Survey firms and water authorities need depth maps of lakes, rivers and ponds where launching a boat is slow or unsafe. They want a quadcopter that tows an echo sounder just under the surface and fixes the position of every sounding.

A crew of two carries it in an estate car and flies it from the bank. The firm owns it and pays for its repairs, so whatever wears or breaks must come off with hand tools. If the towed part snags, the aircraft must free itself without a pilot's command; losing the towed part is the lesser harm. The water is fresh or brackish.

It flies on packs that the firms already own: 52.8 V, 5.9 Ah, 1.35 kg, 170 × 66 × 90 mm, with a dovetail slot along one side. There must be a place for a small camera ahead of the nose.

This is a premium product. The maker has a general workshop for metal and plastics, electronics assembly, and the usual outside suppliers for moulding, casting, printing, composites and coating.

| Target | Value |
|---|---|
| Yearly volume | 150 |
| Take-off mass | 8.8 kg |
| Flight time while surveying | 20 min |
| Top tow speed, flat water | 14 km/h |
| Steady drag to allow for at that speed | 23 N |
| Running depth of the towed part | 0.2 to 0.4 m |
| Aircraft over the water at top speed, towed part 0.2 m deep | at least 0.4 m |
| Water depth measured | 100 m |
| Beam width | at most 6° |
| Position fix to sounding, horizontally, when level | at most 20 mm |
| Packed aircraft, floor area | 550 × 550 mm |
| Longest packed piece | 1.4 m |
| Air temperature | -10 to +50 °C |

## Design

**What pulls on what**

Three cases govern this machine. In steady towing, 23 N of drag pulls the towed body aft. In a snag, the aircraft pulls against the lake bed. In transport, something over a metre wide has to fit a 550 mm square.

The first choice is the link. A line is light and packs small, but 2.7 m of slack line can reach every propeller. A rod can be held away from them by stops, so I take a rod on free hinges. Its length follows from the trail angle. I estimate, still to be tested, that it trails about 70° from plumb at 12 km/h. With 2,684 mm from the tow pin to the upper swing axis, the height is 2.684 × cos 70° = 0.92 m. The pin runs 0.13 m under water and the lowest skid cap hangs 0.23 m under the swing axis, which leaves about 0.56 m. A 2 m rod would leave about 0.33 m, already too little at 12 km/h.

**A body that must sink**

A sealed hull is the obvious way to keep electronics dry. This one is 286 mm long, 129 high and 72 wide, and encloses about 1.75 litres. Sealed, it would lift 17 N, nearly all that the 1.8 kg body weighs. So the hull floods and drains, and only the sounder, a small dry box, the mast fairing and the antenna are sealed. Steel plates low in the keel and foam in the stern set the trim. A ring tail on a boom keeps the body pointing into the flow.

The sounder uses a 40 mm piezo disc at 450 kHz. The wavelength is 1,480 / 450,000 = 3.3 mm, so the beam is about 59 × 3.3 / 40 = 4.9°. The GNSS antenna stands on a 10 mm carbon mast, 14.5 mm ahead of the sounder's axis. Its base is 661 mm above the boom's axis, so 0.26 m stays dry with that axis 0.4 m down. A 4.76 mm aluminium spine carries lug, ballast, sounder, box and mast, so the rod's pull reaches these heavy pieces without passing through the plastic skin.

**Rod, stops and weak link**

The rod is 10 mm square carbon tube with an 8 mm bore. A square tube keys its own couplings against twist. Two hand-tightened union nuts divide it into three; the longest piece, with its snubber tube, is 1,237 mm.

No hinge has a motor: weight and drag set all three. The tow hinge turns from 1.5 to 90°, the upper swing from 40° ahead to 90° aft, and the side swing 30° each way. They run on stainless sleeves in plastic bushes, which need no seals. I allow 11 N m at the upper stops. The side swing's bushes have the shorter span, 16 mm. The pressure rises toward their outer ends, so the lever is about 11 mm, each takes 11,000 / 11 = 1,000 N, and its edge sees about 45 MPa of the 80 that it bears. The plain rod sees 11,000 / 98 = 112 MPa, modest for carbon. The head's 9.9 mm pin is weaker at its key hole: with the snubber drawn out it sees 9,800 / 46 = 213 MPa there, and 6061-T6 yields at 276. The hole's notch adds to that, so before release the key must move toward the pin's tip or the pin grow thicker, and its fatigue be worked out.

A rod laid level at its stop must still pass under the rear propellers. I put the swing axis 64 mm under the mount plate, which leaves about 37 mm; bowing under 11 N m takes about 26 of it. A 35 mm yoke would leave 8 mm, and the blades would strike.

For snags I want something that parts by itself, but not at every wave. The rod's top slides on a greased pin and hangs on a spring preloaded to 25 N, above the 20 N or so that hang from it. The spring's rate is 4.1 N/mm, so 19.5 mm of travel brings it to about 104 N and takes (25 + 104) / 2 × 0.0195 = 1.26 J. Then the 0.75 mm tip of a brass screw shears: 104 / 0.44 mm² = 235 MPa. How many waves the tip survives must be tested, and sets when to change it. If the rod is also hard on a stop, the pin presses its tube with 11 / 0.058 = 190 N at each end, and at a friction of 0.12 that adds 45 N. The aircraft must then pull 149 N.

**Lift, and folding it away**

Each rotor carries 9.8 × 9.81 / 4 = 24 N on a 532 mm disc. Ideal hover power is about 160 W; at 71% efficiency it is near 225 W, or 0.74 N m at 2,900 rpm. The bought outrunners give 0.9 N m rated and 1.8 peak. At the peak the four lift 96 × 1.8 / 0.74 = 233 N. Without rod and body the aircraft weighs 75 N, so 158 N is left to break free.

One pack holds 313 Wh. With 80% of it used and 80% drive efficiency, 200 Wh are left to fly on. With one pack the aircraft is 1.35 kg lighter and hovers on about 720 W, which gives 17 minutes. Two packs give about 27 at 900 W, so I carry two, on dovetail rails each side of a central wall, with a quarter-turn bar behind both.

Across the front propeller tips the aircraft measures 1.13 m, so the arms fold. Each has an aluminium knuckle on a 5 mm pin, locked by a sleeve on an M33 × 1.5 thread. Root, knuckle and sleeve are one alloy, so frost and sun don't loosen them. A rotor's 58 N at peak puts 15 N m on the 28 × 26 mm arm tube where it starts, or 27 MPa. The legs pull out when two spring buttons are pinched.

**Making 150 a year**

Moulds for the hull, shells, pods and leg sockets would have to be paid off over very few sets, so these are sintered in PA12 and painted. That gives me ribs, bosses and keyed sockets without tooling, but asks for generous play: hull screws get 3.7 mm holes, because two sintered halves never match exactly. The upper hinges' forks and block, the folds, the sounder housing and the dry box are turned or milled from 6061 and anodised. The spine, the mount plate and the brackets are laser-cut 5052. The tow lug, rod cheeks and rod plug are 316, as they work wet and loaded. The two clamps are acetal, which springs and doesn't corrode.

I buy the motors, propellers, flight controller, motor driver, cameras, antennas, carbon tube, onboard computer and radar altimeter.

**Wires that must let go**

A 4 mm cable carries 12 V and RS-232 down the rod's starboard face under straps. It takes no tow load. It parts at a sealed M8 coupler for packing, and at the computer a 15 N magnetic plug tips off after the weak link has gone. Three phase leads and a coax run through each arm, beside the fold pin. The leads inside the chassis unplug at the driver or the controller.

**Putting it together, taking it apart**

The sounder, the dry box and the mast go onto the spine. One screw from inside the hull holds each fin in its pocket; glued, a broken fin would cost a hull half. The spine and the bonded tail are laid in the port hull half, and ten screws close the starboard half. On the aircraft, the chassis takes controller, nose, battery wall, arms and driver; all is plugged up before belly plate and cover close. Nose and battery wall stand on a foam gasket under eight screws, since glue would seal them as well but never let them go. The mount hangs on four M3 screws. On the bank, one screw and nut free the towed body, once its cable is unplugged and unstrapped.

**Check against the brief**

- Volume: no piece that I make needs an injection mould. Not costed.
- Take-off mass: missed. My piece-by-piece estimate is about 9.8 kg against 8.8. One pack less would make it 8.45 kg but fly only 17 minutes, so I ask: is 9.8 kg acceptable?
- Flight time: about 27 min in hover by calculation, without the electronics' share; to be tested.
- Tow speed and 23 N drag: to be tested. Over waves it must fly slower.
- Running depth: met for the antenna, 0.26 m dry at the deepest. The body's trim and its weak righting moment are calculated only, to be tested in a tank.
- Height over water: estimated 0.5 m at 14 km/h, but only 0.2 m if drag is at the top of my range. To be tested. If that shows less than 0.4 m, the fins must be set steeper, at the cost of some drag.
- Depth of 100 m: to be tested.
- Beam: met, 4.9°.
- Fix to sounding: 14.5 mm as drawn, but not yet shown as built. The 5.5 mm left allow the mast 0.5° of lean, and its clamp screws' play allows 0.5 / 17, or 1.7°. Dowels or a gauge must set it square.
- Packed floor: about 480 × 485 mm on the drawing, met.
- Longest piece: met, 1,237 mm.
- Temperature: to be tested.
- Camera: met, a bracket ahead of the nose has a 64 × 52 mm pad.
- Brackish water: jointing compound parts steel from aluminium in the towed gear; corrosion is to be tested.
- Freeing from a snag: 149 N needed to part the screw at a stop, against 158 N at peak torque. That is thin, and friction there grows as the pin slides out; to be tested. When the ground speed falls away though the aircraft still leans into the tow, the computer must therefore take it for a snag, level the aircraft and climb, so that the rod leaves its stops and 104 N are enough. That control isn't in the model yet.
- Repair with hand tools: partly missed. Propellers, motors, legs, nose, battery wall, fins and the towed body come off, but the arm roots are bonded to the chassis. They must be screwed on instead; their screws must also take up the play that the glue now fills, and have to be worked out for peak thrust.

One danger must go, and one trade-off stays. Pressed harder than about 15 N m against its aft stop, the rod would touch a rear blade. The yoke must be taller by 26 / 11 = 2.4 mm for each N m beyond that; the hardest press in a snag or a landing has to be worked out first. Above 11 × 80 / 45 = 19.6 N m it would also overload the side swing's bushes, which then need a longer span. And there is no tether: a body that has parted is given up.

The model that follows doesn't have the taller yoke, the screwed arm roots, the stronger head pin, the means to set the mast square or the snag control yet, and all five hold up its release. The fins' angle waits for the towing test, and the mass for your answer.

design.py (build123d, millimetres) builds the pieces and their assembly, and ends with product, the parts list, where each made piece names the folder of its shop programs. Its other words: bodies: what moves as one, the first standing still; joins: how the copies of a body hold; joints: a tree, each at 0 in the pose drawn; stops: copies that meet at the end of a range; followers: pushed along until they touch; springs: their two ends; cables: drawn only; order: each copy with the way it comes from, and how far; show: about six seconds of the product at work; stands: false if it is held, hung or bolted down; yearly: how many are made in a year; spec: the ratings, loads, sizes and flows of such a product; drives: what moves each axis; tools: tool points with their payload; balances: it walks, flies, swims or balances. Part 1 of 5:

FILE: design.py
"""Drone-towed echo sounder: towed body, mast, sectional rod, two-axis mount and carrier quadcopter."""
import functools
import math

from build123d import *


# ---------------------------------------------------------------- pose under tow
# The computer lowers the carrier to keep the towfish 0.2 m deep: the skids are then 0.6 m over the water, and 0.5 m at 14 km/h.
# Those speeds are for flat water; over waves the survey is flown slower, and so higher.
ROD_LEAN = 20  # the rod leans forward of the mast
DRONE_PITCH = 12  # nose down
AXIS_Z = 64.5  # boom axis above the keel

# ---------------------------------------------------------------- shop sizes
M3_CLEAR, M4_CLEAR, M5_CLEAR = 3.4, 4.5, 5.5
M25_CLEAR = 2.7
GLUE_GAP = 0.1
PRINT_GAP = 0.3
PIN_PRESS = 0.02  # a pressed dowel's hole is reamed so much under size
BOARD_T = 1.6
INSERT_D, INSERT_L = 4, 6  # M3 heat-set insert
CABLE_D, COAX_D, LEAD_D, PHASE_D, BATTERY_LEAD_D, SIGNAL_D = 4, 1.8, 1, 2.4, 4.5, 3  # a phase is 1.3 mm2, a battery lead 4 mm2

# ---------------------------------------------------------------- hull: x aft of the stem, z above the boom axis
# x, half-width, half-height
HULL_ROWS = [(0, 2.5, 30.5), (1, 5.5, 32.7), (3, 8.5, 35.3), (8, 13, 39.7), (16, 17.7, 45), (33, 25, 53.4), (52, 30.5, 59.5),
             (70, 34, 63), (92, 35.8, 64.4), (120, 36, 64.5), (152, 35.4, 64.3), (187, 32, 61.5), (223, 24.5, 53),
             (245, 18, 45), (263, 12.2, 36.5), (277, 7.4, 27.3), (283, 4.8, 21), (286, 2.5, 15)]
HULL_EDGE_Y, HULL_EDGE_Z = 0.72, 11  # elliptical rounding from the sides to back and belly: share of the half-width, height
HULL_WALL = 2.5
HULL_END, ROOT_H = 257, 50  # the seam round the tail root: its front, and its height
HULL_TIP = 277  # above and below the root the halves end bluntly
LIP_T, LIP_H, LIP_SPAN = 1.5, 2.5, (33, 223)  # lap inside the seam
BOSS_D, SCREW_WELL_D, SCREW_SEAT = 9, 6.5, 10.5  # the head sits this far to starboard of its insert
HULL_SCREW_CLEAR = 3.7  # two sintered halves differ by up to 0.65 between their farthest screws
SPINE_BOSSES = [(48, 44), (79, -54.5), (140, 51), (160, -54)]
SEAM_BOSSES = [(17, 21), (17, -21), (231, -33), (218, 41)]
TAIL_BOSSES = [(246, 17), (246, -17)]
DRAIN_D, DRAINS, VENTS = 5, (48, 176, 236), (30, 170)  # on the seam
CABLE_PORT_Y, CABLE_PORT_D = 17, 5.5  # beside the lug, to starboard, and open to the seam
# The flooded body sinks, 8 N heavy. Ballast in the keel rights it under its hinge, with 0.06 N m for each radian when only the hull is wet
# and 0.17 at its working depth; foam in the stern leaves it a little nose-heavy. In the air it hangs tail down.
FLOAT_STARTS, FLOAT_Z = {-1: (150, 19.5), 1: (172, 4.5)}, 23  # above the dry box: x and inner face on each side
FLOAT_AFT, FLOAT_GAP = 224, 4.5  # behind it
FIN_X, FIN_Z, FIN_EDGE, FIN_PITCH = 69, 23, 1.4, 1.5  # nose down
FIN_POCKET_WALL = 2  # the fins are sintered apart, and screwed into pockets from inside the hull
FIN_ROWS = [(24, 37, 6.5), (50, 37, 6), (72, 37, 5), (80, 35, 4), (83, 29, 2.6)]  # y, chord, thickness over the spar

# ---------------------------------------------------------------- tail
BOOM_START, BOOM_END, TAIL_END = 313, 432, 518
BOOM_D, BOOM_END_D = 15.5, 12.2
BOOM_PROFILE = [(BOOM_START, BOOM_D), (358, 15.3), (395, 14.2), (BOOM_END, BOOM_END_D)]
HUB_PROFILE = [(BOOM_END, BOOM_END_D), (448, 10.2), (463, 7.5), (490, 5.5), (TAIL_END, 3.5)]
FLARE = 6  # the blend between hull and boom
FLARE_ROWS = [(286.5, 2.3, 12.5), (289, 2.1, 9.3), (297, 1.9, 5.7), (305, 1.7, 3.3), (BOOM_START, 1.5, 1.5)]  # the hull's rows, run out inside the blend
TONGUE_L, TONGUE_T, TONGUE_H = 18, 8, 48
CORE_D, CORE_BORE, CORE_X, CORE_L = 6, 4, 262, 190  # carbon tube in the boom
RING_D, RING_L, RING_WALL, RING_EDGE = 97, 56.5, 2, 0.9
VANE_T, VANES, VANE_ANGLE = 1.6, 4, 45

# ---------------------------------------------------------------- mast
MAST_X, MAST_D, MAST_BORE = 104.5, 10, 8
MAST_FOOT = 28
FAIRING_CHORD, FAIRING_TOP = 36, 388
FAIRING_T, FAIRING_EDGE, FAIRING_FOOT = 14, 1.2, 59.5
FAIRING_WALL = 1
FAIRING_L = (FAIRING_TOP - FAIRING_FOOT) / 2  # two like lengths, bonded and filled, fit the powder bed
ADAPTER_Z, ADAPTER_D, ADAPTER_H = 635, 50, 26
ADAPTER_SOCKET, ADAPTER_WAY = 16, 5.6
ADAPTER_HUB_D, ADAPTER_POCKET_D, ADAPTER_ROOF = 17, 45, 2  # hollow from below
ANTENNA_PROFILE = [(0, ADAPTER_D - 2), (20, 44), (55, 37), (124, 35)]  # height, diameter
RADOME_BORE, RADOME_BASE, RADOME_ROOF, HELIX_D, HELIX_H = 31, 10, 2, 26, 95
SMA_D, SMA_PITCH, SMA_IN, SMA_OUT = 6.35, 0.706, 7, 8  # SMA, 1/4-36 UNS
ANTENNA_RING, ANTENNA_CORD, ANTENNA_SEAT = 13, 1.5, 1.15  # O-ring, and the depth of its recess

# ---------------------------------------------------------------- spine and what it carries, all
SPINE_Y, SPINE_T = 8, 4.76  # port face, and the stock plate next to 4 mm
SPINE_OUTLINE = [(25, -34), (25, 36), (58, 56), (148, 58), (166, 22), (222, 22), (222, -47.5), (178, -47.5), (167, -59), (153, -59),
                 (153, 12), (85, 12), (85, -59.5), (72, -59.5), (48, -50)]
SPINE_CORNER = 4
SPINE_WINDOWS = [((188, -13), 44, 42), ((44, 12), 24, 38), ((125, 34), 30, 20)]  # middle, length, height
BALLAST_T, BALLAST_TRIM, BALLAST_CORNER = 12.7, 3, 3
BALLAST_AFT = [(70, -7), (70, -26), (86, -26), (86, -49), (70, -49)]  # round the sounder's clamp and a hull boss
BALLAST_OUTLINE = [(25, -38.5), (25, -7), *BALLAST_AFT, (70, -57), (53, -53.5), (37, -47.5)]  # two plates to port
KEEL_OUTLINE = [(50, -47), (50, -7), *BALLAST_AFT[:-1], (62, -49)]  # and one to starboard, which their bolts go into
BALLAST_BOLTS = [(60, -17), (60, -39)]
SOCKET_FOOT, SOCKET_EAR, SOCKET_BACK, SOCKET_WAY = 25, 19, 8, 7
SOCKET_SCREWS = [(91, 34), (91, 51)]
SLIT, EAR_Y, EAR_CORNER = 1.5, -12, 3.5  # both clamps: the slit, and the ear's port face

# ---------------------------------------------------------------- sounder: z above its face, all but its place
SOUNDER_X, SOUNDER_Z, SOUNDER_D = 119, -61, 56
HOUSING_H, HOUSING_BORE = 67, 49
PIEZO_D, PIEZO_T = 40, 4.9  # 450 kHz, 5 deg beam
CUP_D, WINDOW_T, FOAM_T, FOAM_RING_D = 48, 1, 5, 45  # the window is a quarter wave thick
CUP_H = WINDOW_T + 2 * FOAM_T
BULKHEAD_T, LEAD_HOLE_D = 6, 4
THERMISTOR_D, THERMISTOR_L, THERMISTOR_AT = 2.4, 6, (-11, -16.5)  # bonded into the bulkhead, which is as warm as the water
THERMISTOR_HOLE_D = THERMISTOR_D + 2 * GLUE_GAP
CAP_T, CAP_THREAD, CAP_THREAD_L, CAP_SEAL_D, CAP_SEAL_L, CAP_PLAY = 3, 50, 8, 52, 8.5, 0.1
FINE_PITCH, RELIEF_W, RELIEF_DEPTH, EDGE = 1, 2, 0.75, 0.5  # fine threads, their reliefs, and lead-in chamfers
CAP_ROOF, CAP_RECESS_D, SPANNER_D, SPANNER_R, SPANNER_DEPTH = 7, 42, 4, 17, 3
SEAL_CORD, SEAL_DEPTH, SEAL_WIDTH, SEAL_LAND = 2, 1.5, 2.65, 3  # O-rings, squeezed 25%
SEAL_LEAD, SEAL_LEAD_ANGLE = 2.5, 20  # the housing's mouth is wider than the cap's ring
DATUM_Z, DATUM_W, DATUM_FLATS, DATUM_PLAY = 14, 3, (-24.5, 23), 0.1  # two unlike slots in the housing take the spine's teeth
DATUM_ROOT, DATUM_NECK = (35, 6), 27.5  # a tooth: its root's distance and height, and where it is down to the slot's
SOUNDER_BOARD_D, POST_H, POST_D = 46, 10, 6
SOUNDER_POSTS = [(18.5, 0), (-18, -4)]  # not opposite, so that the tilt sensor goes in one way only
LINER_STRETCH = 0.08
CLAMP_FOOT, CLAMP_H, CLAMP_WALL, LINER_T, CLAMP_EAR = -24, 22, 3, 1, 45
CLAMP_SCREWS = [(79, -18.5), (79, -7.5)]
GLAND_THREAD, GLAND_PITCH, GLAND_L, GLAND_AF, GLAND_H = 8, 1.25, 5, 11, 13

# ---------------------------------------------------------------- dry box: z from its back toward the lid, all
BOX_X, BOX_Z, BOX_SIDE, BOX_H, BOX_CORNER = 188, -13, 66, 22, 4
BOX_ROOM, BOX_ROOM_CORNER, BOX_FLOOR = 56, 12, 2
BOX_LEDGE, BOX_WELL, BOX_WELL_CORNER, BOX_SEAL = 9, 33, 3.5, 61  # the board's pads, the cross between them, the groove's middle
BOX_SCREW, BOARD_SCREW = 29, 20.5  # half pitches
BOX_TAP, BOX_DRILL, BOARD_TAP, BOARD_DRILL = 8, 9, 5.1, 5.8  # depths
BOX_GLANDS, BOX_PLUGS, BOX_GLAND_Z = (-19, 0, 19), (-14, 0, 14), 15  # tow cable, sounder cable, coax
LID_T = 3.04
RECEIVER_SIDE, RECEIVER_CORNER, RECEIVER_PLUG_Y = 54, 11, 10
PAD_PITCH = 3.6  # a pair of soldered leads
PLUG_SIZE, SOUNDER_PLUG_AT, PIEZO_PAD = (9.5, 6, 4.4), (0, 0), (PAD_PITCH / 2, 8)  # JST GH, 4 poles

# ---------------------------------------------------------------- tow hinge: a 5 mm sleeve in two flanged bushes
PIVOT_D, PIVOT_PLAY, PIVOT_BORE, SLEEVE_EDGE = 5, 0.1, 3.2, 0.3  # soaked, an acetal bush closes by 0.04 at most
BUSH_D, BUSH_L, BUSH_FLANGE, BUSH_T = 7, 4, 11, 1  # seats 7 H7
FORK_GAP, END_PLAY = 10, 0.2
EYE_T = FORK_GAP - END_PLAY - 2 * BUSH_T
TOW_X, TOW_Z = 69, 70
LUG_R, LUG_NECK, LUG_FOOT_W = 7, 7, 12
LUG_NECK_END, LUG_FOOT_TOP, LUG_FOOT, LUG_SCREWS = -9, -15, -40, (-21, -34)  # below the pin
NOTCH_R, NOTCH_DEPTH, NOTCH_CORNER = 4.7, 3.9, 0.8  # the stop notch in the lug's starboard face
TOW_RANGE = (1.5, 90)  # the rod's lean; set down under a plumb rod, keel and ring land before the stop
CUTTER_R = 2.5  # milled inside corners

# ---------------------------------------------------------------- rod: z along it from the tow pin
ROD_W, ROD_BORE, ROD_CORNER = 10, 8, 1
ROD_FOOT, ROD_SCREWS = 8, (11.5, 19)
CHEEK_L, CHEEK_T = 23.5, 1.9
PLUG_L, STOP_W, STOP_T, STOP_R = 18, 5, 3.6, 4.9
STRAP_W, STRAP_T, STRAPS = 20, 0.8, (255, 320, 385, 616)  # they hold the tow cable on the starboard face
HIGH_STRAPS = (900, 1250, 1550, 1850, 2150, 2400)
COUPLER_Z, COUPLER_D, COUPLER_L = 480, 10, 76  # the tow cable parts above the water, behind a strap
COUPLINGS = (720, 1370)
SOCKET_D, SOCKET_L, NUT_D, NUT_L = 20, 42, 22, 43
SOCKET_BOND, COUPLING_THREAD, COUPLING_THREAD_L, BUTT_GAP = 24, 18, 10, 1
COLLAR_D, COLLAR_L, NUT_LIP, NUT_LIP_D = 16.4, 26, 3, 14
LOCK_CORD, NUT_MOUTH_D, NUT_MOUTH_L = 1.5, 18.8, 5  # an O-ring in the thread's relief keeps the nut from turning
LAND_D, LAND_L = 18.6, 3
GUIDE_D, GUIDE_L, GUIDE_Z, GUIDE_WAY = 2, 12, 6, (2.5, 7.2)  # a cross pin and its keyway let each section in one way round only
SIDE_AXIS = 2660

# ---------------------------------------------------------------- rod head, snubber and weak link: z from the side swing's axis
# The rod slides on the head's greased pin, and hangs by its shear screw on a sprung seat. The spring takes a snatch of 1.2 J, about 1 m/s,
# before the screw parts at 104 N. The pin then still bears over 58 mm, so the stops' 11 N m add only 45 N of friction.
HEAD_D, HEAD_FOOT, HEAD_TOP, HEAD_CHAMFER, HEAD_TAPER = 22, -28, 6.5, 1.5, 3
HEAD_GAP, HEAD_W = 16, 21  # its fork
HEAD_PIN_D, HEAD_PIN_L, HEAD_PIN_PLAY = 10, 80, 0.1  # the play before pin and tube are anodised
SNUBBER_D, SNUBBER_BORE, SNUBBER_BAND_D, SNUBBER_BAND_L, SNUBBER_DRAIN_D = 14, 9.8, 16, 12, 2  # the band takes the shear screw
SNUBBER_SPRING_D, SNUBBER_WIRE, SNUBBER_FREE, SNUBBER_TRAVEL = 9.4, 1.5, 68, 19.5  # 25 N as fitted, and 4.1 N a mm
SNUBBER_STRAP = -85
SEAT_L, SEAT_BORE, SEAT_GROOVE = 8, 5.1, (1.3, 1.5)  # the groove takes the shear screw's tip at any turn: width, depth
DRAW_SHOULDER, DRAW_HEAD, DRAW_THREAD, DRAW_TAP, DRAW_DRILL = (5, 70), (9, 4), (4, 8), 9.5, 12  # shoulder screw 5 x 70, M4
SPIGOT_D, SPIGOT_L, SPIGOT_COLLAR_T, SPIGOT_PLUG = SNUBBER_BORE - 2 * GLUE_GAP, 20, 3, 40  # bonded into snubber tube and rod
KEY_PIN_D, KEY_PIN_L, KEY_PIN_Z = 3, 10, -54  # takes the rod's twist in a slot that is open at the top
KEY_SLOT_W, KEY_FLARE = 3.1, 0.7
SHEAR_TIP_D, SHEAR_TIP_L, SHEAR_POINT = 0.75, 1.4, 0.2  # brass: five times the weight of rod and towfish
SHEAR_HEAD_D, SHEAR_HEAD_T, SHEAR_THREAD_L = 7, 3, 2.9
HEAD_TIP = HEAD_FOOT - HEAD_PIN_L
SHEAR_Z, SPRING_FOOT = HEAD_TIP - SEAT_L / 2, HEAD_TIP - DRAW_SHOULDER[1]
SNUBBER_FLOOR = SPRING_FOOT - DRAW_HEAD[1] - SNUBBER_DRAIN_D
SNUBBER_END = SNUBBER_FLOOR - SPIGOT_L
ROD_TOP = SIDE_AXIS + SNUBBER_END - SPIGOT_COLLAR_T

# ---------------------------------------------------------------- upper hinges: about the swing's axis
# 11 N m at a stop press the edges of the swing's bushes with 19 MPa, and those of the side swing with 45; they bear 80.
MOUNT_PIVOT_D, MOUNT_PIVOT_PLAY, MOUNT_PIVOT_BORE = 6, 0.06, 4.2
MOUNT_BUSH_D, MOUNT_BUSH_L, MOUNT_BUSH_FLANGE = 8, 6, 12  # seats 8 H7
CROSS_OFFSET, CROSS_W, CROSS_R = 24, 24, 11.5
CROSS_WAIST, CROSS_TOE, CROSS_FILLET, CROSS_HORN = -14, 6.5, 3.5, 14
CROSS_EYE_T, YOKE_GAP = HEAD_GAP - END_PLAY - 2 * BUSH_T, CROSS_W + END_PLAY + 2 * BUSH_T
SWING_RANGE, SIDE_RANGE = (-40, 90), 30  # aft of the drone's upright, and to each side, as far as the skids allow
YOKE_FLOOR, YOKE_H, YOKE_FLANGE = CROSS_W / 2, 64, 8  # so high that the rod, laid level and bowed against its stop, passes under the propellers
YOKE_W, YOKE_HOLE_D, YOKE_HOLE_Z = 32, 16, (24, 44)  # the holes lighten it
YOKE_L, YOKE_R, YOKE_FILLET, YOKE_SCREW = 42, 9, 6, 16

# ---------------------------------------------------------------- mount: in the carrier's frame, x aft and z up
PLATE_Z, YOKE_X = 16, 4  # the plate's underside, and the swing's axis
PLATE_T, PLATE_CORNER, PLATE_SPACER = 3.04, 6, 8
BRACKET_Y = 68  # at any swing the rod meets its side stops before the cases
PLATE_PLAN = [(-30, 47), (16, 47), (28, BRACKET_Y), (98, BRACKET_Y)]  # x, half-width
PLATE_WINDOWS = [((4, 29), 36, 18), ((4, -29), 36, 18), ((66, 0), 48, 68)]
PLATE_TOP = PLATE_Z + PLATE_T
MOUNT_SCREWS = [(x, y) for x in (-22, 34) for y in (-39, 39)]
COMPUTER_X, ALTIMETER_X, BRACKET_W, BRACKET_DROP = 73, 53, 44, 92
BRACKET_T, BRACKET_BEND, BRACKET_FOOT, BRACKET_CORNER = 1.9, 2, 22, 3
BRACKET_HOLE_X, BRACKET_FOOT_HOLE, BRACKET_HOLES, UNIT_TAP = 15, 16, (44, 82), 6
COMPUTER_SIZE, COMPUTER_TOP = (52, 30, 84), -14
ALTIMETER_SIZE, ALTIMETER_TOP = (46, 34, 92), 0
TOW_PLUG_AT, TOW_PLUG_D, TOW_PLUG_L = (15, -9), 18, 11  # on the computer's port face, from the middle of its top edge
TOW_SEAT_T, TOW_PILOT_D, TOW_PILOT_L = 4, 8, 1.5
COMPUTER_SOCKETS, ALTIMETER_SOCKETS = [(22, -76), (8, -34)], [(17, -34)]  # M8 x 1 in the aft faces: off the bracket, and z
M8_D, M8_PITCH, M8_REACH, M8_BODY, M8_TURN, M8_ARM = 8, 1, 6.5, 12.5, 19, 24  # angled plug, IEC 61076-2-104

# ---------------------------------------------------------------- carrier quadcopter
BELLY_T = 1.52
BELLY_Z = PLATE_TOP + PLATE_SPACER
CHASSIS_Z, DECK_Z, EAVES_Z, ROOF_Z = BELLY_Z + BELLY_T, 72, 166, 192
NOSE_X, SHOULDER_X, TAIL_X, BODY_Y, BAY_Y, BODY_CORNER = -124, 4, 174, 82, 24, 6
HIP_X, ROOT_Y, FRONT_SPLAY, REAR_SPLAY = 128, 64.5, 135, 48  # the arms leave the chassis square to its corner faces, at these angles from aft
REAR_SLANT = math.tan(math.radians(REAR_SPLAY))
CHASSIS_PLAN = [(NOSE_X, 51), (-93, BODY_Y), (HIP_X, BODY_Y), (TAIL_X, BODY_Y - (TAIL_X - HIP_X) / REAR_SLANT)]  # x, half-width
NOSE_PLAN = [(NOSE_X, 46), (-72, 58), (-36, BODY_Y), (SHOULDER_X, BODY_Y)]
WALL_PLAN = [(SHOULDER_X + 0.5, BAY_Y), (TAIL_X, BAY_Y)]
ROOF_PLAN = [*NOSE_PLAN[:-1], (156, BODY_Y), (TAIL_X, 60)]
ROOF_CORNER, ROOF_CHAMFER = 10, 7
EAVES_GROOVE = (168, 3, 0.8)  # all round the cover: z, width, depth
NOSE_NOTCHES, NOSE_NOTCH = (105, 156), (14, 10, 0.6)  # in the nose's front corners: z; length, height, depth
WINDOW_Z, WINDOW_SIZE, SENSOR_WINDOWS, LAMP_X, LAMP_PITCH = 177, (12, 9), (140, 96, -24), 33, 14  # in each side of the cover
SENSOR_FLANGE, SENSOR_DEPTH = 2, 9
LEAD_NOTCHES, GASKET_WAY = (-66, 0, 66), ((-46, 0), 14)  # the cover's leads pass under its inner wall and through the gasket
BEACON_X, BEACON_D, GUARD_W, GUARD_H, GUARD_D = 55, 22, 30, 32, 4
GUARD_SEAT, BEACON_STEM_D, BEACON_STEM_L = 10, 12, 8
CAMERAS = [((0, 120), 22), ((-22, 143), 12), ((22, 143), 12)]  # the pilot's, and a stereo pair, on the nose
LENS_GAPS = (GLUE_GAP, PRINT_GAP, PRINT_GAP)  # the pilot's lens locates the module; the pair has room, which the glue fills
CAMERA_Z, CAMERA_SIZE = 129, (12, 60, 46)
SHELL, UPRIGHT_WALL, RIB = 2, 1.6, 2
BULKHEADS, RIB_BRIDGE, RIB_HOLE = (-82, 117), (45, 52), (11, 61, 6)  # x; the leg ribs' arch over the driver, y and z; their cable holes
BULKHEAD_WINDOW = (44, 26)  # in the middle, where the arms' moments leave no shear
GASKET_T, GASKET_GAP, GASKET_POST = 3, 2, 6  # foam, squeezed by a third; posts on the screw bosses take the clamping
TAPPING_D, PILOT_D, PILOT_DEPTH, PILOT_BOSS = 2.9, 2.3, 10, 10
BELLY_SCREWS = [(x, side * y) for x, y in ((-118, 12), (-56, 76), (26, 76), (92, 76), (168, 22)) for side in (-1, 1)]
NOSE_SCREWS, WALL_SCREWS = [(-118, 36), (-118, -36), (-9, 76), (-9, -76)], [(18, 18), (18, -18), (140, 18), (140, -18)]
DECK_SCREWS = NOSE_SCREWS + WALL_SCREWS
HATCH_X, HATCH_SIZE, POWER_PORT = -26, (36, 64), (106, -58)
CONTROLLER_X, CONTROLLER_SIZE, CONTROLLER_HOLES = -78, (52, 56, 26), (36, 34)
DRIVER_X, DRIVER_SIZE, DRIVER_HOLES, DRIVER_WEB = 26, (96, 60, 18), (48, 48), 4  # it hangs from the leg ribs
PAD_T, PAD_GAP, DRIVER_PAD = 1.3, 1, (90, 54)  # thermal pads, and the gap that they fill
BRIDGE_X, BRIDGE_D, BRIDGE_TAP, BRIDGE_DRILL = -94, 20, 6, 7.5  # leads the controller's heat to the belly plate
PHASE_PLUG, POWER_PLUG, SIGNAL_PLUG = (11, 5.4, 12), (16, 8, 13), (12, 4.6, 5)  # MR30, XT60, JST PA: width, thickness, height
COAX_PLUG_D, COAX_PLUG_H, PLUG_REACH = 4, 7, 5  # MMCX
BATTERY_SIZE = (TAIL_X - SHOULDER_X, 66, 90)
RAIL_Z, RAIL_SIZE = 117, (4, 20, 28)  # the dovetail's depth, root and crest
RAIL_ENDS, RAIL_LEAD, RAIL_TAPER = (14, 169), 25, 5  # its aft end narrows, and draws in a battery that starts up to 4 mm off
BATTERY_GROOVE = (-37, 6, 2)  # along its outer face: z, width, depth
BATTERY_SOCKET, BATTERY_POLE = (10, 22, 8), 5  # width, height, reach to each side of its flange; half the poles' pitch
BATTERY_FLANGE, BATTERY_SINK = (14, 42, 4.5), 0.5  # sunk in the nose's back, so that a pack stops on the shell and not on its socket
FLANGE_SCREW, FLANGE_WEB, FLANGE_BOSS, NOSE_RIB = 16, 2, 7, 9  # half the screws' pitch, the flange under their heads; ribs behind them
BATTERY_Y = BAY_Y + BATTERY_SIZE[1] / 2
LOCK_Z, LOCK_SPAN, LOCK_T, LOCK_HUB_D = 122, 70, 7, 22
LOCK_BAR_W, LOCK_GRIP, LOCK_LEAD = 12, (40, 8), 1.5  # the bar's bevel pushes the packs home
LOCK_PEG_D, LOCK_PEG_H, LOCK_PEG_R, LOCK_TURN = 4, 2.5, 15, 90  # it runs in a curved groove
LOCK_PAD, LOCK_RIB = (38, 4.5), 12  # behind the groove, and across the wall
LOCK_BALL_D, LOCK_BALL_R, LOCK_DIMPLE_D = 5, 8, 4.2  # the detent
LOCK_SPRING_D, LOCK_WIRE, LOCK_FITTED, LOCK_FREE = 4.8, 0.5, 8, 12.5
SHOULDER_D, SHOULDER_L, SHOULDER_HEAD, SHOULDER_THREAD_L = 4, 10, (7, 3), 7  # shoulder screw 4 x 10, M3
ARM_Z, ARM_D, ARM_BORE = 52, 28, 26
ARM_SEAT, ARM_SLEEVE_D, ARM_WAY, ARM_END = 40, 32.4, 14, 6
ARM_SEAL_D, ARM_SEAL_SLIT = 15, 0.1  # squeezed 12% in its way
# The fold, along the arm from the chassis
FOLD_D, FOLD_AT, FOLD_SHOULDER, FOLD_EYE, FOLD_TAIL = 30, 36.5, 23.5, 9, 3  # the shoulders, and the cheeks' ends, lie so far from the pin
FOLD_GAP, FOLD_WAY, FOLD_SIDE_PLAY = 22, 13.2, 0.1  # between the root's cheeks, and between the knuckle's
FOLD_PIN_D, FOLD_PIN_L, FOLD_PIN_PLAY = 5, 28, 0.1  # pressed through both of the root's cheeks, and shut in by the sleeve
FOLD_WIRES = 8  # the wires pass so far beside the pin, on the inside of the fold
FRONT_ROLL, REAR_ROLL = 10, 20  # the rear arms fold forward and up, then the front ones aft and under them
FRONT_SLEEVE_BACK, REAR_SLEEVE_BACK = 95, 120  # a sleeve slid so far frees the fold, and clears leg and battery
FOLD_THREAD, FOLD_PITCH, FOLD_THREAD_L = 33, 1.5, 11
ROOT_BORE, ROOT_HOLLOW, ROOT_WEB = 20, 24, 10
KNUCKLE_CONE, KNUCKLE_SPIGOT, KNUCKLE_BORE, KNUCKLE_WEB, KNUCKLE_WAY = (68, 72), 30, 21, 4, 13
SLEEVE_PLAY, SLEEVE_TUBE_PLAY, SLEEVE_THREAD_END, SLEEVE_RUN_OUT = 0.08, 0.2, 13, 16
ARM_RING_AT, ARM_RING_W, ARM_RING_D = 64, 2, 27.6  # the groove of an O-ring, squeezed 18%, that keeps the sleeve from turning
CLOCK_D, CLOCK_L, CLOCK_AT = 2, 6, 3  # pins that clock the root in the chassis and the tube on the knuckle
KEY_W, KEY_H, KEY_L, KEY_PLAY = 4, 2.5, 4, 0.2  # keys in the sintered sockets, for notches in the tubes
PHASE_WAYS, COAX_WAY = [(y, -2) for y in (-3.4, 0, 3.4)], (0, 3)  # across the arm
FRONT_ROOT, FRONT_REACH, FRONT_DROP = (-110.5, ROOT_Y), 333, 31  # the drop is from the arm to the motor's seat
REAR_ROOT, REAR_REACH, REAR_DROP = (HIP_X + (BODY_Y - ROOT_Y) * REAR_SLANT, ROOT_Y), 286, 19  # the rear discs pass 20 apart
COLLAR_PROFILE = [(1, 39), (20, 39), (24, 34), (28, 34), (28, 39), (40, 39), (40, 35), (62, 35), (62, 39), (76, 39), (80, 33)]  # along the arm, diameter
POD_D, POD_TOP_D, POD_TOP, POD_SOCKET_D, POD_SOCKET_L = 52, 42, 22, 32.5, 48
POD_BORE, POD_FLOOR, POD_WALL, POD_STOP, POD_SPIGOT = 34, 4, 1.6, 20, 9
POD_BAND_D, POD_BAND_W, POD_BANDS = 36, 7, (48, 36)  # round its socket, from the motor's axis
POD_LEAD_HOLE, POD_SCREW_SEAT, POD_RIM = 14, 20, 3  # the rim is the motor's pilot
MOTOR_PLATE_D, MOTOR_PLATE_BORE, MOTOR_PLATE_T = 33, 17, 1.9  # spreads the screws' load on the pod's floor, and stands back from the leads
MOTOR_D, MOTOR_H = 67, 24
MOTOR_BASE_D, MOTOR_SCREW_R, MOTOR_TAP, PROP_SCREW_R, PROP_TAP = 63, 12.5, 4.8, 8, 7.5
BELL_BOSS, BELL_PILOT = (26, 2), (8, 3)  # the propeller's seat, and the pilot that centres it: diameter, height
WHIP_H, WHIP_D, WHIP_TIP_D, WHIP_OFFSET = 70, 27, 19, 4
STALK_H, STALK_D, STALK_SHIFT, RTK_D, RTK_H, RTK_LEAN = 28, 34, 6, 52, 39, 14
STATUS_SIZE, STATUS_AT, STATUS_TURN = (14, 9), 18.5, 25  # the lamp in each stalk: so far up its axis, and facing so far aft of its arm
STATUS_BACK, STATUS_FACE = 11.5, 17  # from the stalk's axis
CAP_PLATE, CAP_BOSS, STUD_D, STUD_L = 3, 8, 10, 6
LEG_TOP, LEG_FOOT, LEG_D, LEG_BORE = (26, 98, 64), (-17, 170, -222), 25, 23
LEG_SOCKET_D, LEG_SOCKET_L = 34, 60
LEG_PAD, LEG_RIBS, LEG_ROWS, LEG_STOP = (60, 6, 38), (2, 50), (36.5, 63), 12
LEG_SCREWS = [(x, z) for x in LEG_RIBS for z in LEG_ROWS]
BUTTON_AT, BUTTON_D, BUTTON_SPRING = 45, 8, (10, 0.6, 40)  # a leg pulls out when its two buttons are pinched: width, thickness, length
BUTTON_TIP, BUTTON_NOSE = 16.5, 2  # from the leg's axis; the round nose slips under the last millimetre of wall
DISH_R, DISH_FLOOR = 12, 13.6  # a finger's dish round each button, 1 mm short of the socket's bore
SKID_L, SKID_D, SKID_BORE, SKID_CAP_D, SKID_CAP_L, SKID_CAP_END, SKID_CAP_BORE = 382, 20, 18, 25, 44, 3, 19.5
TEE_L, TEE_D, TEE_BRANCH_D, TEE_BRANCH_L, TEE_STOP = 64, 28, 31, 42, 14
GIMBAL_ROOT, GIMBAL_PAD = (-166, 42), (-258, 6)  # x, z
GIMBAL_Y, GIMBAL_PAD_SIZE, GIMBAL_CORNER = 17, (64, 52), 22
GIMBAL_FOOT, GIMBAL_FOOT_T, GIMBAL_SCREW_Z = (32, 62), 5, 56
GIMBAL_SCREWS = [(side * GIMBAL_Y, GIMBAL_SCREW_Z) for side in (-1, 1)]
PROP_HUB_W, PROP_HUB_T, PROP_PLAY = 24, 10, 0.1
BLADE_HINGE, BLADE_PIN_D, BLADE_FOLD = 25, 5, 90  # from the motor's axis; a blade folds either way until its neck meets the hub
BLADE_EYE, BLADE_NECK, BLADE_ROOT_T = 9.5, (16, 20), 5  # the eye's radius; the neck's length and width
BLADE_ROWS = [(37, 17, 4, 0), (45, 22, 4.4, 4), (62, 38, 5, 20), (90, 46, 4.5, 19), (150, 38, 3.5, 13), (215, 25, 2.4, 9), (255, 13, 1.4, 7),
              (266, 4, 0.8, 6)]  # radius, chord, thickness, pitch
BLADE_RISE = 14  # the tips curve up
PROP_ANGLES = {"front left": 63, "front right": 53, "rear left": 157, "rear right": 127}  # from each arm
PROP_PARKED = {"front left": 120, "front right": 60, "rear left": 80, "rear right": 100}  # the folded blades point inward and pass the legs

FAR = 100  # beyond any wall
PORT, STARBOARD, UP, DOWN, AFT, AHEAD = (0, -1, 0), (0, 1, 0), (0, 0, 1), (0, 0, -1), (1, 0, 0), (-1, 0, 0)
ON_FLOOR = (Align.CENTER, Align.CENTER, Align.MIN)
HANGING = (Align.CENTER, Align.CENTER, Align.MAX)


# ================================================================ helpers
def across(y):
    """A sketch plane at y, drawn in x and z; it extrudes to port."""
    return Plane.XZ.offset(-y)


def revolved(outline):
    """A turned shape from its half section: (radius, z) corners."""
    with BuildPart() as turned:
        with BuildSketch(Plane.XZ):
            Polygon(*outline, align=None)
        revolve(axis=Axis.Z)
    return turned.part


def strut(start, end, d, end_d=None):
    """A round bar or cone between two points."""
    way = Vector(end) - Vector(start)
    plane = Plane(start, z_dir=way)
    return Solid.make_cone(d / 2, end_d / 2, way.length, plane) if end_d else Solid.make_cylinder(d / 2, way.length, plane)


def rounded_outline(corners, radius):
    with BuildSketch() as outline:
        Polygon(*corners, align=None)
        fillet(outline.vertices(), radius)
    return outline.sketch


def even(rows, count):
    """Rows at even steps, on curves through the given ones that never overshoot: a loft through uneven sections bulges."""
    steps = [math.dist(a, b) for a, b in zip(rows, rows[1:])]
    rates = [[(v - u) / step for u, v in zip(a, b)] for a, b, step in zip(rows, rows[1:], steps)]
    slopes = [rates[0], *([2 * p * q / (p + q) if p * q > 0 else 0 for p, q in zip(a, b)] for a, b in zip(rates, rates[1:])), rates[-1]]
    out = []
    for i in range(count):
        run, k = i * sum(steps) / (count - 1), 0
        while k < len(steps) - 1 and run > steps[k]:
            run, k = run - steps[k], k + 1
        t, step = run / steps[k], steps[k]
        out.append(tuple((1 + 2 * t) * (1 - t) ** 2 * a + t * (1 - t) ** 2 * step * p + t * t * (3 - 2 * t) * b + t * t * (t - 1) * step * q
                         for a, b, p, q in zip(rows[k], rows[k + 1], slopes[k], slopes[k + 1])))
    return out


def soft_box(plane, half_u, half_v, edge_u, edge_v):
    """A rectangle with elliptical corners, as a section to loft through."""
    pull, edges, ends = 0.45, [], []
    for u, v in ((1, 1), (-1, 1), (-1, -1), (1, -1)):
        poles = [(half_u, half_v - edge_v), (half_u, half_v - pull * edge_v), (half_u - pull * edge_u, half_v), (half_u - edge_u, half_v)]
        poles = [plane.from_local_coords((u * a, v * b, 0)) for a, b in poles[::u * v]]
        edges.append(Edge.make_bezier(*poles))
        ends.append((poles[0], poles[-1]))
    flats = [Edge.make_line(ends[k][1], ends[(k + 1) % 4][0]) for k in range(4)]
    return Wire([edge for pair in zip(edges, flats) for edge in pair])


def oval(plane, half_u, half_v):
    """A closed oval, as a section to loft through."""
    turns = [k * math.pi / 8 for k in range(16)]
    points = [plane.from_local_coords((half_u * math.sin(t), -half_v * math.cos(t), 0)) for t in turns]
    return Wire([Edge.make_spline(points, periodic=True, parameters=list(range(17)))])


# ================================================================ hull
def hull_rows(inset):
    """The hull's rows, moved inward square to the skin."""
    rows = []
    for k, (x, half_width, half_height) in enumerate(HULL_ROWS):
        before, after = HULL_ROWS[max(k - 1, 0)], HULL_ROWS[min(k + 1, len(HULL_ROWS) - 1)]
        in_y, in_z = (inset * math.hypot(1, (after[i] - before[i]) / (after[0] - before[0])) for i in (1, 2))
        rows.append((x, half_width - in_y, half_height - in_z))
    return rows[2:-2] if inset else rows


def hull_section(x, half_width, half_height, inset=0):
    return soft_box(Plane.YZ.offset(x), half_width, half_height, HULL_EDGE_Y * half_width, min(HULL_EDGE_Z - inset, 0.6 * half_height))


@functools.cache
def hull_form(inset=0):
    """The flat-sided foil body, or the room inside it."""
    return Solid.make_loft([hull_section(*row, inset) for row in even(hull_rows(inset), 36)])


def fin_section(y, chord, thickness, gap=0):
    """A thin plane, thickened over its spar."""
    crest = [(-chord / 2 - gap, FIN_EDGE / 2), (-chord / 3, 0.6 * FIN_EDGE), (-chord / 6, FIN_EDGE / 2 + thickness / 9), (-chord / 14, 0.39 * thickness), (0, thickness / 2)]
    crest += [(-x, z) for x, z in crest[-2::-1]]
    upper, lower = (Edge.make_spline([(way * x, y, way * (z + gap)) for x, z in crest], parameters=list(range(9))) for way in (1, -1))
    return Wire([upper, Edge.make_line(upper @ 1, lower @ 0), lower, Edge.make_line(lower @ 1, upper @ 0)])


def make_fin():
    with BuildPart() as fin:
        add(Solid.make_loft([fin_section(*row) for row in even(FIN_ROWS, 14)]))
        add(strut((0, FIN_ROWS[0][0] - 1, 0), (0, FIN_ROWS[0][0] + PILOT_DEPTH, 0), PILOT_D), mode=Mode.SUBTRACT)
    return fin.part


def fairing_section(gap=0):
    """The mast's lens section, with a land on both edges."""
    half, edge = FAIRING_CHORD / 2 + gap, FAIRING_EDGE / 2 + gap
    with BuildSketch() as lens:
        with BuildLine():
            for side in (1, -1):
                ThreePointArc((-half, side * edge), (0, side * (FAIRING_T / 2 + gap)), (half, side * edge))
                Line((side * half, -edge), (side * half, edge))
        make_face()
    return lens.sketch


def seam_band(outer, inner, side):
    """A strip along the back (side 1) or the belly (-1), between two depths under the skin."""
    with BuildSketch() as band:
        with BuildLine():
            edges = [Spline(*[(x, side * z) for x, _, z in hull_rows(depth) if LIP_SPAN[0] <= x <= LIP_SPAN[1]]) for depth in (outer, inner)]
            for end in (0, 1):
                Line(edges[0] @ end, edges[1] @ end)
        make_face()
    return band.sketch


def root_room(gap=0):
    """What the tail root takes of the hull's form."""
    with BuildPart() as room:
        for x, height in ((HULL_END, ROOT_H + 2 * gap), (HULL_TIP - gap, FAR)):
            with Locations((x, 0, 0)):
                Box(FAR, FAR, height, align=(Align.MIN, Align.CENTER, Align.CENTER))
    return room.part


FIN = Pos(FIN_X, 0, FIN_Z) * Rot(0, -FIN_PITCH, 0)
# Each hull screw: x and z, the y of its insert's face, the y of the starboard boss's face.
HULL_SCREWS = ([(at, SPINE_Y, SPINE_Y + SPINE_T) for at in SPINE_BOSSES] + [(at, 0, 0) for at in SEAM_BOSSES]
               + [(at, -TONGUE_T / 2, TONGUE_T / 2) for at in TAIL_BOSSES])


def hull_half(side):
    """A half shell with its bosses and the fin's pocket: side -1 is port, with the inserts and the lap; 1 takes the screws."""
    fin_y, fin_chord, fin_t = FIN_ROWS[0]
    with BuildPart() as ribs:
        for at, port_face, starboard_face in HULL_SCREWS:
            with BuildSketch(across(port_face if side < 0 else starboard_face)):
                with Locations(at):
                    Circle(BOSS_D / 2)
        extrude(amount=-side * FAR)
        with BuildSketch(across(side * (fin_y - FIN_POCKET_WALL))):
            with Locations((FIN_X, FIN_Z)):
                RectangleRounded(fin_chord + 2 * FIN_POCKET_WALL, fin_t + 2 * FIN_POCKET_WALL, FIN_POCKET_WALL)
        extrude(amount=-side * FAR)
        if side < 0:
            lap = HULL_WALL + PRINT_GAP
            for edge in (1, -1):
                extrude(Plane.XZ * seam_band(HULL_WALL / 2, lap + LIP_T, edge), amount=LIP_H, dir=(0, -1, 0))
                extrude(Plane.XZ * seam_band(lap, lap + LIP_T, edge), amount=LIP_H, dir=(0, 1, 0))
            with Locations((MAST_X, 0, FAIRING_FOOT - 5)):
                Box(FAIRING_CHORD + 2, FAR, FAR, align=(Align.CENTER, Align.MIN, Align.MIN), mode=Mode.SUBTRACT)
        add(hull_form(HULL_WALL / 4), mode=Mode.INTERSECT)
    with BuildPart() as openings:
        # the back: lug, keyed seat of the mast fairing, cable port
        with BuildSketch(Plane.XY.offset(FAIRING_FOOT - 5)):
            with Locations((TOW_X, 0)):
                Rectangle(LUG_FOOT_W - 1, EYE_T + 2 * PRINT_GAP)
            with Locations((MAST_X, 0)):
                add(fairing_section(PRINT_GAP))
            if side > 0:
                SlotCenterPoint((TOW_X, CABLE_PORT_Y / 2), (TOW_X, CABLE_PORT_Y), CABLE_PORT_D)
        extrude(amount=FAR)
        # the hull floods and drains
        for places, way in ((VENTS, 1), (DRAINS, -1)):
            with BuildSketch(Plane.XY.offset(way * TONGUE_H * 0.8)):
                with Locations(*[(x, 0) for x in places]):
                    Circle(DRAIN_D / 2)
            extrude(amount=way * FAR)
        # acoustic opening, the slot for the tail root's tongue, the fin's pocket and its screw's hole
        with Locations((SOUNDER_X, 0, 0)):
            Cylinder(SOUNDER_D / 2 + 2 * PRINT_GAP, FAR, align=HANGING)
        with Locations((HULL_END, 0, 0)):
            Box(3 * HULL_WALL, TONGUE_T + 2 * PRINT_GAP, TONGUE_H + 2 * PRINT_GAP)
        extrude(FIN * Face(fin_section(side * fin_y, fin_chord, fin_t, 2 * GLUE_GAP)), amount=FAR, dir=(0, side, 0))
        add(strut((FIN_X, side * (fin_y - 2 * FIN_POCKET_WALL), FIN_Z), (FIN_X, side * (fin_y + 1), FIN_Z), M3_CLEAR))
        # insert holes, or screw holes and their wells
        for (x, z), port_face, _ in HULL_SCREWS:
            holes = [(port_face + 1, INSERT_D, -INSERT_L - 3)] if side < 0 else [(port_face, HULL_SCREW_CLEAR, FAR), (port_face + SCREW_SEAT, SCREW_WELL_D, FAR)]
            for y, d, depth in holes:
                add(strut((x, y, z), (x, y + depth, z), d))
    with BuildPart() as half:
        add(hull_form())
        Box(2 * TAIL_END, FAR, 2 * FAR, align=(Align.CENTER, Align.MAX if side < 0 else Align.MIN, Align.CENTER), mode=Mode.INTERSECT)
        add(root_room(PRINT_GAP), mode=Mode.SUBTRACT)
        add(hull_form(HULL_WALL).split(Plane.YZ.offset(HULL_END - HULL_WALL), Keep.BOTTOM), mode=Mode.SUBTRACT)
        add(ribs.part)
        add(openings.part, mode=Mode.SUBTRACT)
    return half.part


def make_port_hull():
    return hull_half(-1)


def make_starboard_hull():
    return hull_half(1)


def stern_float(side):
    """Foam poured into a half shell against a plug, clear of the dry box, the cables and the tail's tongue."""
    inward = Align.MAX if side < 0 else Align.MIN
    start, face = FLOAT_STARTS[side]
    with BuildPart() as foam:
        with Locations((start, side * face, FLOAT_Z)):
            Box(HULL_END - HULL_WALL - start, FAR, FAR, align=(Align.MIN, inward, Align.MIN))
        with Locations((FLOAT_AFT, side * FLOAT_GAP, 0)):
            Box(HULL_END - HULL_WALL - FLOAT_AFT, FAR, 4 * FAR, align=(Align.MIN, inward, Align.CENTER))
        add(hull_form(HULL_WALL), mode=Mode.INTERSECT)
        with Locations(Plane.XZ):
            with Locations(*SEAM_BOSSES, *TAIL_BOSSES):
                Hole(BOSS_D / 2)
    return foam.part


def make_port_float():
    return stern_float(-1)


def make_starboard_float():
    return stern_float(1)


# ================================================================ tail
def spindle(profile):
    """A round body along the boom axis, through (x, diameter) points."""
    return Solid.make_loft([Wire.make_circle(d / 2, Plane.YZ.offset(x)) for x, d in even(profile, 9)])


def core_seat():
    return strut((CORE_X, 0, 0), (CORE_X + CORE_L + 1, 0, 0), CORE_D + 2 * GLUE_GAP)

def flare_section(x, half_width, half_height):
    """The hull's section, swelling into the boom's circle."""
    outline, points, count = hull_section(x, half_width, half_height), [], 48
    for k in range(count):
        turn = 2 * math.pi * k / count
        way = Vector(0, math.sqrt(half_width) * math.cos(turn), math.sqrt(half_height) * math.sin(turn)).normalized()
        reach = outline.distance_to_with_closest_points(Edge.make_line((x, 0, 0), Vector(x, 0, 0) + way * FAR))[1].sub((x, 0, 0)).length
        swell = max(FLARE - abs(reach - BOOM_D / 2), 0) ** 2 / (4 * FLARE)
        points.append(Vector(x, 0, 0) + way * (max(reach, BOOM_D / 2) + swell))
    return Wire([Edge.make_spline(points, periodic=True, parameters=list(range(count + 1)))])


def make_tail_root():
    with BuildPart() as root:
        add(Solid.make_loft([flare_section(*row) for row in even(HULL_ROWS[-5:] + FLARE_ROWS, 36)]))
        add(root_room(), mode=Mode.INTERSECT)
        with BuildSketch(Plane.XZ):
            with Locations((HULL_END - TONGUE_L / 2 + 2, 0)):
                RectangleRounded(TONGUE_L + 4, TONGUE_H, 3)
            with Locations(*TAIL_BOSSES):
                Circle(M3_CLEAR / 2, mode=Mode.SUBTRACT)
        extrude(amount=TONGUE_T / 2, both=True)
        add(core_seat(), mode=Mode.SUBTRACT)
    return root.part


def make_boom():
    with BuildPart() as boom:
        add(spindle(BOOM_PROFILE))
        add(core_seat(), mode=Mode.SUBTRACT)
    return boom.part


def make_ring_tail():
    front, outside = TAIL_END - RING_L, RING_D / 2
    with BuildPart() as tail:
        with BuildSketch():
            with BuildLine():
                inside = ThreePointArc((front, outside - RING_EDGE), (front + RING_L / 2, outside - RING_WALL), (TAIL_END, outside - RING_EDGE))
                Polyline(inside @ 1, (TAIL_END, outside), (front, outside), inside @ 0)
            make_face()
        revolve(axis=Axis.X)
        with BuildSketch(Plane.YZ.offset(front + 1)):
            with PolarLocations(0, VANES, VANE_ANGLE):
                Rectangle(outside - RING_EDGE / 2, VANE_T, align=(Align.MIN, Align.CENTER))
        extrude(amount=RING_L - 2)
        add(spindle(HUB_PROFILE))
        add(core_seat(), mode=Mode.SUBTRACT)
    return tail.part


def round_tube(d, bore, length):
    with BuildPart() as tube:
        with BuildSketch():
            Circle(d / 2)
            Circle(bore / 2, mode=Mode.SUBTRACT)
        extrude(amount=length)
    return tube.part


def make_boom_core():
    return round_tube(CORE_D, CORE_BORE, CORE_L)


# ================================================================ mast and antenna
def make_mast_tube():
    return round_tube(MAST_D, MAST_BORE, ADAPTER_Z + ADAPTER_SOCKET - MAST_FOOT)


def make_mast_fairing():
    """Shut at z = 0. Two, bonded mouth to mouth, close their chambers: under water the air in them helps to right the mast."""
    with BuildSketch() as chambers:
        add(fairing_section())
        offset(amount=-FAIRING_WALL)
        Rectangle(FAIRING_CHORD - 4 * FAIRING_WALL, FAIRING_T, mode=Mode.INTERSECT)
        Rectangle(MAST_D + 2 * (GLUE_GAP + FAIRING_WALL), FAIRING_T, mode=Mode.SUBTRACT)
    with BuildPart() as fairing:
        with BuildSketch():
            add(fairing_section())
            Circle(MAST_D / 2 + GLUE_GAP, mode=Mode.SUBTRACT)
        extrude(amount=FAIRING_L)
        extrude(Plane.XY.offset(2 * FAIRING_WALL) * chambers.sketch, amount=FAIRING_L, dir=UP, mode=Mode.SUBTRACT)
    return fairing.part


def make_antenna_adapter():
    foot, top, seat = ADAPTER_D / 2, ANTENNA_PROFILE[0][1] / 2, ADAPTER_H - ANTENNA_SEAT
    socket, recess = MAST_D / 2 + GLUE_GAP, ANTENNA_RING / 2 + ANTENNA_CORD
    with BuildPart() as adapter:
        add(revolved([(socket + EDGE, 0), (foot - 1, 0), (foot, 1), (foot, ADAPTER_SOCKET / 2), (top, ADAPTER_H), (recess, ADAPTER_H), (recess, seat),
                      (SMA_D / 2, seat), (SMA_D / 2, ADAPTER_SOCKET), (socket, ADAPTER_SOCKET), (socket, EDGE)]))
        add(round_tube(ADAPTER_POCKET_D, ADAPTER_HUB_D, ADAPTER_H - ADAPTER_ROOF), mode=Mode.SUBTRACT)
    return adapter.part


def make_antenna_jack():
    with BuildPart() as jack:
        Cylinder(SMA_D / 2, SMA_IN, align=HANGING)
        Cylinder(ANTENNA_RING / 2 - EDGE, 1, align=ON_FLOOR)
        Cylinder(SMA_D / 2, SMA_OUT, align=ON_FLOOR)
    return jack.part


def make_antenna():
    """Radome, base with its SMA plug, and the helix's former."""
    height = ANTENNA_PROFILE[-1][0]
    with BuildPart() as antenna:
        with BuildSketch(Plane.XZ):
            with BuildLine():
                flank = Spline(*[(d / 2, z) for z, d in ANTENNA_PROFILE])
                Polyline(flank @ 1, (0, height), (0, 0), flank @ 0)
            make_face()
        revolve(axis=Axis.Z)
        fillet(antenna.edges().sort_by(Axis.Z)[-1], 2)
        with Locations((0, 0, RADOME_BASE)):
            Cylinder(RADOME_BORE / 2, height - RADOME_BASE - RADOME_ROOF, align=ON_FLOOR, mode=Mode.SUBTRACT)
        add(round_tube(HELIX_D, HELIX_D - 2, HELIX_H))
        Cylinder(SMA_D / 2, RADOME_BASE, align=ON_FLOOR, mode=Mode.SUBTRACT)
    return antenna.part


# ================================================================ spine and what it carries
def square_pattern(half_pitch, x=0, y=0):
    return [(x + u * half_pitch, y + v * half_pitch) for u, v in ((1, 1), (-1, 1), (-1, -1), (1, -1))]


LUG_HOLES = [(TOW_X, TOW_Z + z) for z in LUG_SCREWS]
BOX_HOLES = square_pattern(BOX_SCREW, BOX_X, BOX_Z)


def datum_tooth(flat):
    """Reaches into a slot of the sounder's housing, and so sets its height and its heading."""
    half, way = DATUM_W / 2 - DATUM_PLAY, math.copysign(1, flat)
    edge = [(way * DATUM_ROOT[0], way * DATUM_ROOT[1] / 2), (way * DATUM_NECK, way * half), (flat + way * DATUM_PLAY, way * half)]
    with BuildSketch() as tooth:
        Polygon(*edge, *[(x, -z) for x, z in edge[::-1]], align=None)
    return tooth.sketch


def spine_blank():
    with BuildSketch() as blank:
        add(rounded_outline(SPINE_OUTLINE, SPINE_CORNER))
        for flat in DATUM_FLATS:
            add(Pos(SOUNDER_X, SOUNDER_Z + DATUM_Z) * datum_tooth(flat))
        for middle, length, height in SPINE_WINDOWS:
            with Locations(middle):
                RectangleRounded(length, height, SPINE_CORNER, mode=Mode.SUBTRACT)
        with Locations(*BALLAST_BOLTS):
            SlotCenterToCenter(2 * BALLAST_TRIM, M5_CLEAR, mode=Mode.SUBTRACT)
    return blank.sketch


def make_spine():
    with BuildPart() as spine:
        extrude(spine_blank(), amount=SPINE_T)
        for places, d in ((SPINE_BOSSES + BOX_HOLES, M3_CLEAR), (LUG_HOLES, M4_CLEAR), (SOCKET_SCREWS + CLAMP_SCREWS, 4)):
            with Locations(*places):
                Hole(d / 2)
    return spine.part


def ballast_plate(outline, hole):
    with BuildPart() as ballast:
        extrude(rounded_outline(outline, BALLAST_CORNER), amount=BALLAST_T, dir=(0, 0, 1))
        with Locations(*BALLAST_BOLTS):
            Hole(hole / 2)
    return ballast.part


def make_ballast():
    return ballast_plate(BALLAST_OUTLINE, M5_CLEAR)


def make_keel_weight():
    return ballast_plate(KEEL_OUTLINE, 5)


def lug_outline():
    neck, foot = LUG_NECK / 2, LUG_FOOT_W / 2
    side = [(neck, 0), (neck, LUG_NECK_END), (foot, LUG_FOOT_TOP + 1), (foot, LUG_FOOT)]
    with BuildSketch() as outline:
        Polygon(*[(-x, z) for x, z in side], *side[::-1], align=None)
        Circle(LUG_R)
        fillet(outline.vertices().filter_by(lambda v: v.Y < -1), CUTTER_R)
    return outline.sketch


def lug_notch():
    """The room in which the rod plug's stop travels, from one end of the hinge's range to the other."""
    first, last = (90 + lean for lean in TOW_RANGE)
    with BuildSketch() as notch:
        Polygon((0, 0), *[Vector(2 * LUG_R, 0).rotate(Axis.Z, angle) for angle in (first, (first + last) / 2, last)], align=None)
        for angle in (first, last):
            Rectangle(2 * LUG_R, STOP_W, rotation=angle, align=(Align.MIN, Align.CENTER))
        Circle(NOTCH_R, mode=Mode.SUBTRACT)
        fillet(notch.vertices().filter_by(lambda v: math.hypot(v.X, v.Y) < LUG_R and abs(v.Y) > 0.1), NOTCH_CORNER)
    return notch.sketch


def make_tow_lug():
    with BuildPart() as lug:
        extrude(across(SPINE_Y) * lug_outline(), amount=SPINE_Y + EYE_T / 2, dir=(0, -1, 0))
        with Locations((0, EYE_T / 2, LUG_FOOT_TOP)):
            Box(FAR, FAR, FAR, align=(Align.CENTER, Align.MIN, Align.MIN), mode=Mode.SUBTRACT)
        extrude(across(EYE_T / 2) * lug_notch(), amount=NOTCH_DEPTH, dir=(0, -1, 0), mode=Mode.SUBTRACT)
        with Locations(Plane.XZ):
            Hole(BUSH_D / 2)
            with Locations(*[(0, z) for z in LUG_SCREWS]):
                Hole(4 / 2)
    return lug.part


def socket_outline():
    with BuildSketch() as outline:
        with Locations((-SOCKET_EAR, EAR_Y)):
            RectangleRounded(SOCKET_EAR + SOCKET_BACK, SPINE_Y - EAR_Y, 1.5, align=Align.MIN)
    return outline.sketch


def make_mast_socket():
    height = FAIRING_FOOT - SOCKET_FOOT
    with BuildPart() as socket:
        extrude(socket_outline(), amount=height)
        Hole(SOCKET_WAY / 2)
        with Locations((0, 0, height)):
            CounterSinkHole(MAST_D / 2, MAST_D / 2 + EDGE, FAIRING_FOOT - MAST_FOOT, 90)
        Box(FAR, SLIT, FAR, align=(Align.MAX, Align.CENTER, Align.CENTER), mode=Mode.SUBTRACT)
        with Locations(Plane.XZ):
            with Locations(*[(x - MAST_X, z - SOCKET_FOOT) for x, z in SOCKET_SCREWS]):
                Hole(M4_CLEAR / 2)
    return socket.part


CLAMP_BORE = SOUNDER_D + 2 * LINER_T


def clamp_outline():
    with BuildSketch() as outline:
        Circle(CLAMP_BORE / 2 + CLAMP_WALL)
        with Locations((0, EAR_Y)):
            Rectangle(CLAMP_EAR, SPINE_Y - EAR_Y, align=(Align.MAX, Align.MIN))
        corners = outline.vertices().group_by(Axis.X)
        fillet(corners[1] + corners[2], EAR_CORNER)
        fillet(outline.vertices().group_by(Axis.X)[0], 1)
    return outline.sketch


def make_sounder_clamp():
    with BuildPart() as clamp:
        extrude(clamp_outline(), amount=CLAMP_H)
        with Locations((0, 0, CLAMP_H)):
            CounterSinkHole(CLAMP_BORE / 2, CLAMP_BORE / 2 + EDGE, counter_sink_angle=90)
        Box(FAR, SLIT, FAR, align=(Align.MAX, Align.CENTER, Align.CENTER), mode=Mode.SUBTRACT)
        with Locations(Plane.XZ):
            with Locations(*[(x - SOUNDER_X, z - CLAMP_FOOT) for x, z in CLAMP_SCREWS]):
                Hole(M4_CLEAR / 2)
    return clamp.part


def make_clamp_liner():
    return round_tube(CLAMP_BORE, SOUNDER_D - LINER_STRETCH, CLAMP_H)


# ================================================================ sounder
SOUNDER_DECK = CUP_H + BULKHEAD_T
SEAL_MOUTH_D = CAP_SEAL_D + 2 * SEAL_LEAD * math.tan(math.radians(SEAL_LEAD_ANGLE))
HOUSING_THREAD = (HOUSING_H - CAP_SEAL_L - CAP_THREAD_L - RELIEF_W, HOUSING_H - CAP_SEAL_L)


def make_sounder_housing():
    outside, seal, thread, bore = SOUNDER_D / 2, CAP_SEAL_D / 2, CAP_THREAD / 2, HOUSING_BORE / 2
    with BuildPart() as housing:
        add(revolved([(CUP_D / 2, 0), (outside - EDGE, 0), (outside, EDGE), (outside, HOUSING_H), (SEAL_MOUTH_D / 2, HOUSING_H), (seal, HOUSING_H - SEAL_LEAD),
                      (seal, HOUSING_THREAD[1]), (thread, HOUSING_THREAD[1]), (thread, HOUSING_THREAD[0]), (bore, HOUSING_THREAD[0]), (bore, SOUNDER_DECK),
                      (LEAD_HOLE_D / 2, SOUNDER_DECK), (LEAD_HOLE_D / 2, CUP_H), (CUP_D / 2, CUP_H)]))
        with Locations(*SOUNDER_POSTS):
            Hole(3 / 2)
        with Locations(THERMISTOR_AT):
            Hole(THERMISTOR_HOLE_D / 2)
        with Locations(*[(flat + math.copysign(FAR / 2, flat), 0, DATUM_Z) for flat in DATUM_FLATS]):
            Box(FAR, FAR, DATUM_W, mode=Mode.SUBTRACT)
    return housing.part
